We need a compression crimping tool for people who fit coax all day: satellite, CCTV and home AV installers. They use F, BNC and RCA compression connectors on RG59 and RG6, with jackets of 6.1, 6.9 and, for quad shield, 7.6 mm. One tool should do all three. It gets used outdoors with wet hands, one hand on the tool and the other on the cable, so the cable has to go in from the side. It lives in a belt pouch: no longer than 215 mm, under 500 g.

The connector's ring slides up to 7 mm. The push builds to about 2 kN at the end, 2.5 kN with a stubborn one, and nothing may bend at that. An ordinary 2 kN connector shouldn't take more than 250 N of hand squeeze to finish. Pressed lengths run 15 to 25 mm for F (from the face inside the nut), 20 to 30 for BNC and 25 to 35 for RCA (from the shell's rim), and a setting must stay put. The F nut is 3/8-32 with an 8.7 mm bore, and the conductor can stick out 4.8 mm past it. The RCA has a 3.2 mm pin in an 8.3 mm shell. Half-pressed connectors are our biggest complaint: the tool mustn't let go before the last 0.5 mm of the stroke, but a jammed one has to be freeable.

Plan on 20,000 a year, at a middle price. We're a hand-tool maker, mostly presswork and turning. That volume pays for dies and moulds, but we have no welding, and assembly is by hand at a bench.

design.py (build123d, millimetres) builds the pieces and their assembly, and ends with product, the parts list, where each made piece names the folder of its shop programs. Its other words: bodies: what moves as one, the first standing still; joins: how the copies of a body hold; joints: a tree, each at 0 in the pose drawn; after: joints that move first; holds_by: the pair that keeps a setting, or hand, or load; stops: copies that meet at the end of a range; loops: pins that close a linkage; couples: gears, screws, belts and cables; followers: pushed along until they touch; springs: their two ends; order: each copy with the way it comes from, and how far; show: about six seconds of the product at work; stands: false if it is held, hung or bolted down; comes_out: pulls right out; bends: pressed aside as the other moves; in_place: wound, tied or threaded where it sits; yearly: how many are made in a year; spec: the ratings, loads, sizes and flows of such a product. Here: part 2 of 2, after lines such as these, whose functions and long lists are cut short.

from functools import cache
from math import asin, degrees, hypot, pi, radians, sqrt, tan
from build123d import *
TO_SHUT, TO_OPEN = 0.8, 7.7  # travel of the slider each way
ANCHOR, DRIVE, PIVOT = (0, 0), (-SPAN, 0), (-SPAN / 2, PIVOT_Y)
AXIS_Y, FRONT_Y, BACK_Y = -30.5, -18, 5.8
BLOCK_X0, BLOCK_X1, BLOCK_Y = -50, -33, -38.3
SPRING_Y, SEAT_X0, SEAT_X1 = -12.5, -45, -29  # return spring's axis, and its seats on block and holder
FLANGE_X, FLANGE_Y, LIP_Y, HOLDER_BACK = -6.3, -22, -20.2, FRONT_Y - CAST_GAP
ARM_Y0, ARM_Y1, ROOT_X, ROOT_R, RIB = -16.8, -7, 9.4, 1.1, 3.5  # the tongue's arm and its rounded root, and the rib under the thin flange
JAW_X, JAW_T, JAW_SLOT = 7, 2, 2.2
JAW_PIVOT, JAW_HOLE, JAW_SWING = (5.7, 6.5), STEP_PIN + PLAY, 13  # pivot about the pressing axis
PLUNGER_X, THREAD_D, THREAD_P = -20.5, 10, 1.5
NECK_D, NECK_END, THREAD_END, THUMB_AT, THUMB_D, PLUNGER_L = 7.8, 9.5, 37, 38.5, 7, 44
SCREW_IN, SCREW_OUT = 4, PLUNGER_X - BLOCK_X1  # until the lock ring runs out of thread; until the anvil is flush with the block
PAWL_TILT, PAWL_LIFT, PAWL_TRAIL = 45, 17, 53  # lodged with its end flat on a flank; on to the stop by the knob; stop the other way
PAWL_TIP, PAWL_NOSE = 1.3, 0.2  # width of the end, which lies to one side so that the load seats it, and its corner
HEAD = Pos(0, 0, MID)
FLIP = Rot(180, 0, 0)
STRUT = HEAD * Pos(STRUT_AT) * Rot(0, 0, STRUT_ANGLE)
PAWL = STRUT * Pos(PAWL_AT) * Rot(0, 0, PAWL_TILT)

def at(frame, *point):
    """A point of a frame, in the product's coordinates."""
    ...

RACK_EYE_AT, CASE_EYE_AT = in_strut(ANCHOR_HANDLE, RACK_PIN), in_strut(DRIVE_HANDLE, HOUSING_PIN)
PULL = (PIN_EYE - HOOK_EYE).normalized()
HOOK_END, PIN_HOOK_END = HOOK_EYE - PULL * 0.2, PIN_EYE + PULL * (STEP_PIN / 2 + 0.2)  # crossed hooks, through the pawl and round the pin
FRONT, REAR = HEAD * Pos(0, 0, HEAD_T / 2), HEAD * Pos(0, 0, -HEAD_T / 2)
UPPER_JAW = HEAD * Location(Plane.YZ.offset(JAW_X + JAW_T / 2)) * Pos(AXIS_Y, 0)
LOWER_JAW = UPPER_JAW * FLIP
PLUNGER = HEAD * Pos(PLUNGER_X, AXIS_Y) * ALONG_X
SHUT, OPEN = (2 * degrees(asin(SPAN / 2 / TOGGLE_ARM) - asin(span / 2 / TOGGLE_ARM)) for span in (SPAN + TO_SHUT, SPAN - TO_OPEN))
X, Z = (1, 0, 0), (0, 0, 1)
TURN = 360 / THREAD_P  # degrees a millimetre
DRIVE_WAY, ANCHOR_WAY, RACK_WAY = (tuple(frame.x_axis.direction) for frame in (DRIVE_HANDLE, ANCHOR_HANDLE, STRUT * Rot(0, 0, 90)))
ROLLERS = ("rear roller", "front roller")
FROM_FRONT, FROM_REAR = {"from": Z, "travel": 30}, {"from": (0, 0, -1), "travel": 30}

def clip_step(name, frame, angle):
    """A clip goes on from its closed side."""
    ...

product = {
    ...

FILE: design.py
    "joints": [
        {"name": "anchor", "type": "hinge", "on": "head", "moves": "anchor handle", "at": at(HEAD, *ANCHOR), "axis": Z},
        {"name": "squeeze", "type": "hinge", "on": "anchor handle", "moves": "drive handle", "at": at(HEAD, *PIVOT), "axis": Z,
         "range": [SHUT, OPEN], "holds_by": ["Pawl-1", "Rack-1"]},
        {"name": "stroke", "type": "slide", "on": "head", "moves": "slider", "at": at(HEAD, *DRIVE), "axis": X},
        *[{"name": name, "type": "hinge", "on": "head", "moves": name, "at": at(HEAD, *ANCHOR), "axis": Z} for name in ROLLERS],
        {"name": "strut", "type": "hinge", "on": "drive handle", "moves": "housing", "at": at(STRUT, *CASE_EYE_AT), "axis": Z},
        {"name": "rack", "type": "slide", "on": "housing", "moves": "rack", "at": at(STRUT, 0, 0), "axis": RACK_WAY},
        {"name": "pawl", "type": "hinge", "on": "housing", "moves": "pawl", "at": at(PAWL, 0, 0), "axis": Z, "range": [-PAWL_TILT, PAWL_LIFT]},
        *[{"name": name, "type": "hinge", "on": "slider", "moves": name, "at": at(frame, *JAW_PIVOT), "axis": (side, 0, 0), "range": [0, JAW_SWING]}
          for name, frame, side in (("upper jaw", UPPER_JAW, -1), ("lower jaw", LOWER_JAW, 1))],
        {"name": "adjust", "type": "screw", "on": "head", "moves": "plunger", "at": at(PLUNGER, 0, 0), "axis": X, "pitch": THREAD_P,
         "range": [-SCREW_OUT * TURN, SCREW_IN * TURN], "after": {"lock": -SCREW_IN * TURN}, "holds_by": ["Lock ring-1", "Plunger block-1"]},
        {"name": "lock", "type": "screw", "on": "plunger", "moves": "lock ring", "at": at(PLUNGER, 0, 0), "axis": X, "pitch": THREAD_P,
         "range": [(PLUNGER_X - THUMB_AT - BLOCK_X0) * TURN, SCREW_OUT * TURN], "after": {"adjust": -SCREW_OUT * TURN}, "comes_out": True},
    ],
    "loops": [
        {"between": ["drive handle", "slider"], "at": at(HEAD, *DRIVE), "axis": Z},
        {"between": ["rack", "anchor handle"], "at": at(STRUT, *RACK_EYE_AT), "axis": Z},
    ],
    "couples": [{"follows": name, "drive": "stroke", "between": [f"Roller-{i}", f"Slider plate-{i}"], "friction": True} for i, name in enumerate(ROLLERS, 1)],
    "stops": [*[{"joint": "squeeze", "at": end, "between": ["Toggle pin-2", "Head plate-2"]} for end in (SHUT, OPEN)],
              {"joint": "pawl", "at": PAWL_LIFT, "between": ["Pawl-1", "Ratchet housing-1"]}],
    "followers": [{"joint": "pawl", "between": ["Pawl-1", "Rack-1"], "toward": -1}],
    "springs": [
        {"copy": "Return spring-1", "from": ["head", at(HEAD, SEAT_X0, SPRING_Y)], "to": ["slider", at(HEAD, SEAT_X1, SPRING_Y)]},
        {"copy": "Pawl spring-1", "from": ["pawl", tuple(HOOK_END)], "to": ["housing", tuple(PIN_HOOK_END)]},
    ],
    "bends": [["Jaw spring-1", "Jaw-1"], ["Jaw spring-1", "Jaw-2"]],
    "order": [
        {"group": "slider", "steps": [
            {"put": ["Cable holder-1"]},
            {"put": ["Jaw spring-1"], "path": [(0, ARM_Y0 - HOLDER_BACK - 0.05, 0), (-22, 0, 0), (0, -15, 0)]},
            {"put": ["Jaw-1", "Jaw-2"], "from": (0, -1, 0), "travel": 25},
            {"put": ["Jaw pin-1", "Jaw pin-2"], "from": X, "travel": 15},
            {"put": ["Slider plate-1"], **FROM_REAR}, {"put": ["Slider plate-2"], **FROM_FRONT},
            {"put": ["Holder rivet-1"], **FROM_FRONT}]},
        {"group": "pawl", "steps": [{"put": ["Pawl-1"]}, {"put": ["Pawl spring-1"], "from": tuple(PULL), "travel": 10}]},  # the hook is turned into its hole
        {"group": "strut", "steps": [
            {"put": ["Ratchet housing-1"]},
            {"put": ["Rack-1"], "from": tuple(-Vector(RACK_WAY)), "travel": 55},
            {"put": ["@pawl"], "path": [tuple(PAWL.y_axis.direction * PAWL_TIP), tuple(Vector(RACK_WAY) * 30)]},
            {"put": ["Release knob-1"], **FROM_FRONT}, clip_step("Knob clip-1", PAWL * FLIP, 180),
            {"put": ["Spring pin-1"], **FROM_FRONT}]},
        {"group": "handles", "steps": [
            {"put": ["Rear anchor wall-1"]}, {"put": ["Rear drive wall-1"], **FROM_FRONT},
            {"put": [f"Handle pin-{i}" for i in (1, 2, 3, 4)], **FROM_FRONT}, {"put": ["@strut"], **FROM_FRONT},
            {"put": ["Front drive wall-1"], **FROM_FRONT}, {"put": ["Front anchor wall-1"], **FROM_FRONT},
            {"put": ["Main pivot-1"], **FROM_REAR}, clip_step("Large clip-3", HEAD, 135)]},
        *[{"group": f"grip {i}", "steps": [{"put": [f"Grip-{i}"]}, {"put": [f"Grip pad-{i}"], "in_place": "poured"}]} for i in (1, 2)],  # injected as a second shot
        {"group": "adaptor", "steps": [{"put": ["Nose adaptor-1"]}, {"put": ["Collar-1"], "from": (-1, 0, 0), "travel": 15}]},
        {"put": ["Plunger block-1"]},
        {"put": ["Plunger-1"], "from": X, "travel": PLUNGER_L},
        {"put": ["Lock ring-1"], "from": (-1, 0, 0), "travel": 20},
        {"put": ["Head plate-1"], **FROM_REAR}, {"put": ["Head plate-2"], **FROM_FRONT},
        {"put": ["Block rivet-1", "Block rivet-2"], **FROM_FRONT},
        {"put": ["Return spring-1"], "from": X, "travel": 60}, {"put": ["@slider"], "from": X, "travel": 60},
        {"put": ["Guide pin-1"], **FROM_FRONT}, {"put": ["Guide pin-2"], **FROM_REAR},
        clip_step("Small clip-1", REAR * FLIP, 0), clip_step("Small clip-2", FRONT, -90),
        {"put": ["Roller-1", "Roller-2"], "from": (0, 1, 0), "travel": 15}, {"put": ["@handles"], "from": (0, 1, 0), "travel": 25},
        {"put": ["Toggle pin-1", "Toggle pin-2"], **FROM_FRONT},
        clip_step("Large clip-1", REAR * FLIP, 90), clip_step("Large clip-2", REAR * FLIP, 90),
        {"put": ["@adaptor"], "from": X, "travel": 9.5}, {"put": ["Disc adaptor-1"], **FROM_FRONT},
        {"put": ["@grip 1"], "from": DRIVE_WAY, "travel": 110}, {"put": ["@grip 2"], "from": ANCHOR_WAY, "travel": 110},
    ],

    "show": [
        {"move": {"squeeze": SHUT}, "seconds": 0.5}, {"move": {"squeeze": OPEN}, "seconds": 1},
        {"move": {"lock": -360}, "seconds": 0.4}, {"move": {"adjust": 360}, "seconds": 0.6},
        {"move": {"upper jaw": JAW_SWING, "lower jaw": JAW_SWING}, "seconds": 0.5}, {"move": {"upper jaw": 0, "lower jaw": 0}, "seconds": 0.4},
        {"move": {"squeeze": SHUT}, "seconds": 1.8}, {"move": {"squeeze": OPEN}, "seconds": 0.8},
    ],
    "stands": False,
    "spec": {
        "size": [None, 195, None],
        "work": [{"drive": "squeeze", "by": "hand", "out": "stroke", "travel": TO_SHUT + TO_OPEN, "newtons": 2000}],  # the full force is needed only near the end
        "loads": [{"on": "Nose adaptor-1", "newtons": 2500, "way": (-1, 0, 0)}, {"on": "Cable holder-1", "newtons": 2500, "way": X, "at": at(HEAD, JAW_X + JAW_SLOT, AXIS_Y)},
                  {"joint": "squeeze", "newtons": 400}],
    },
}
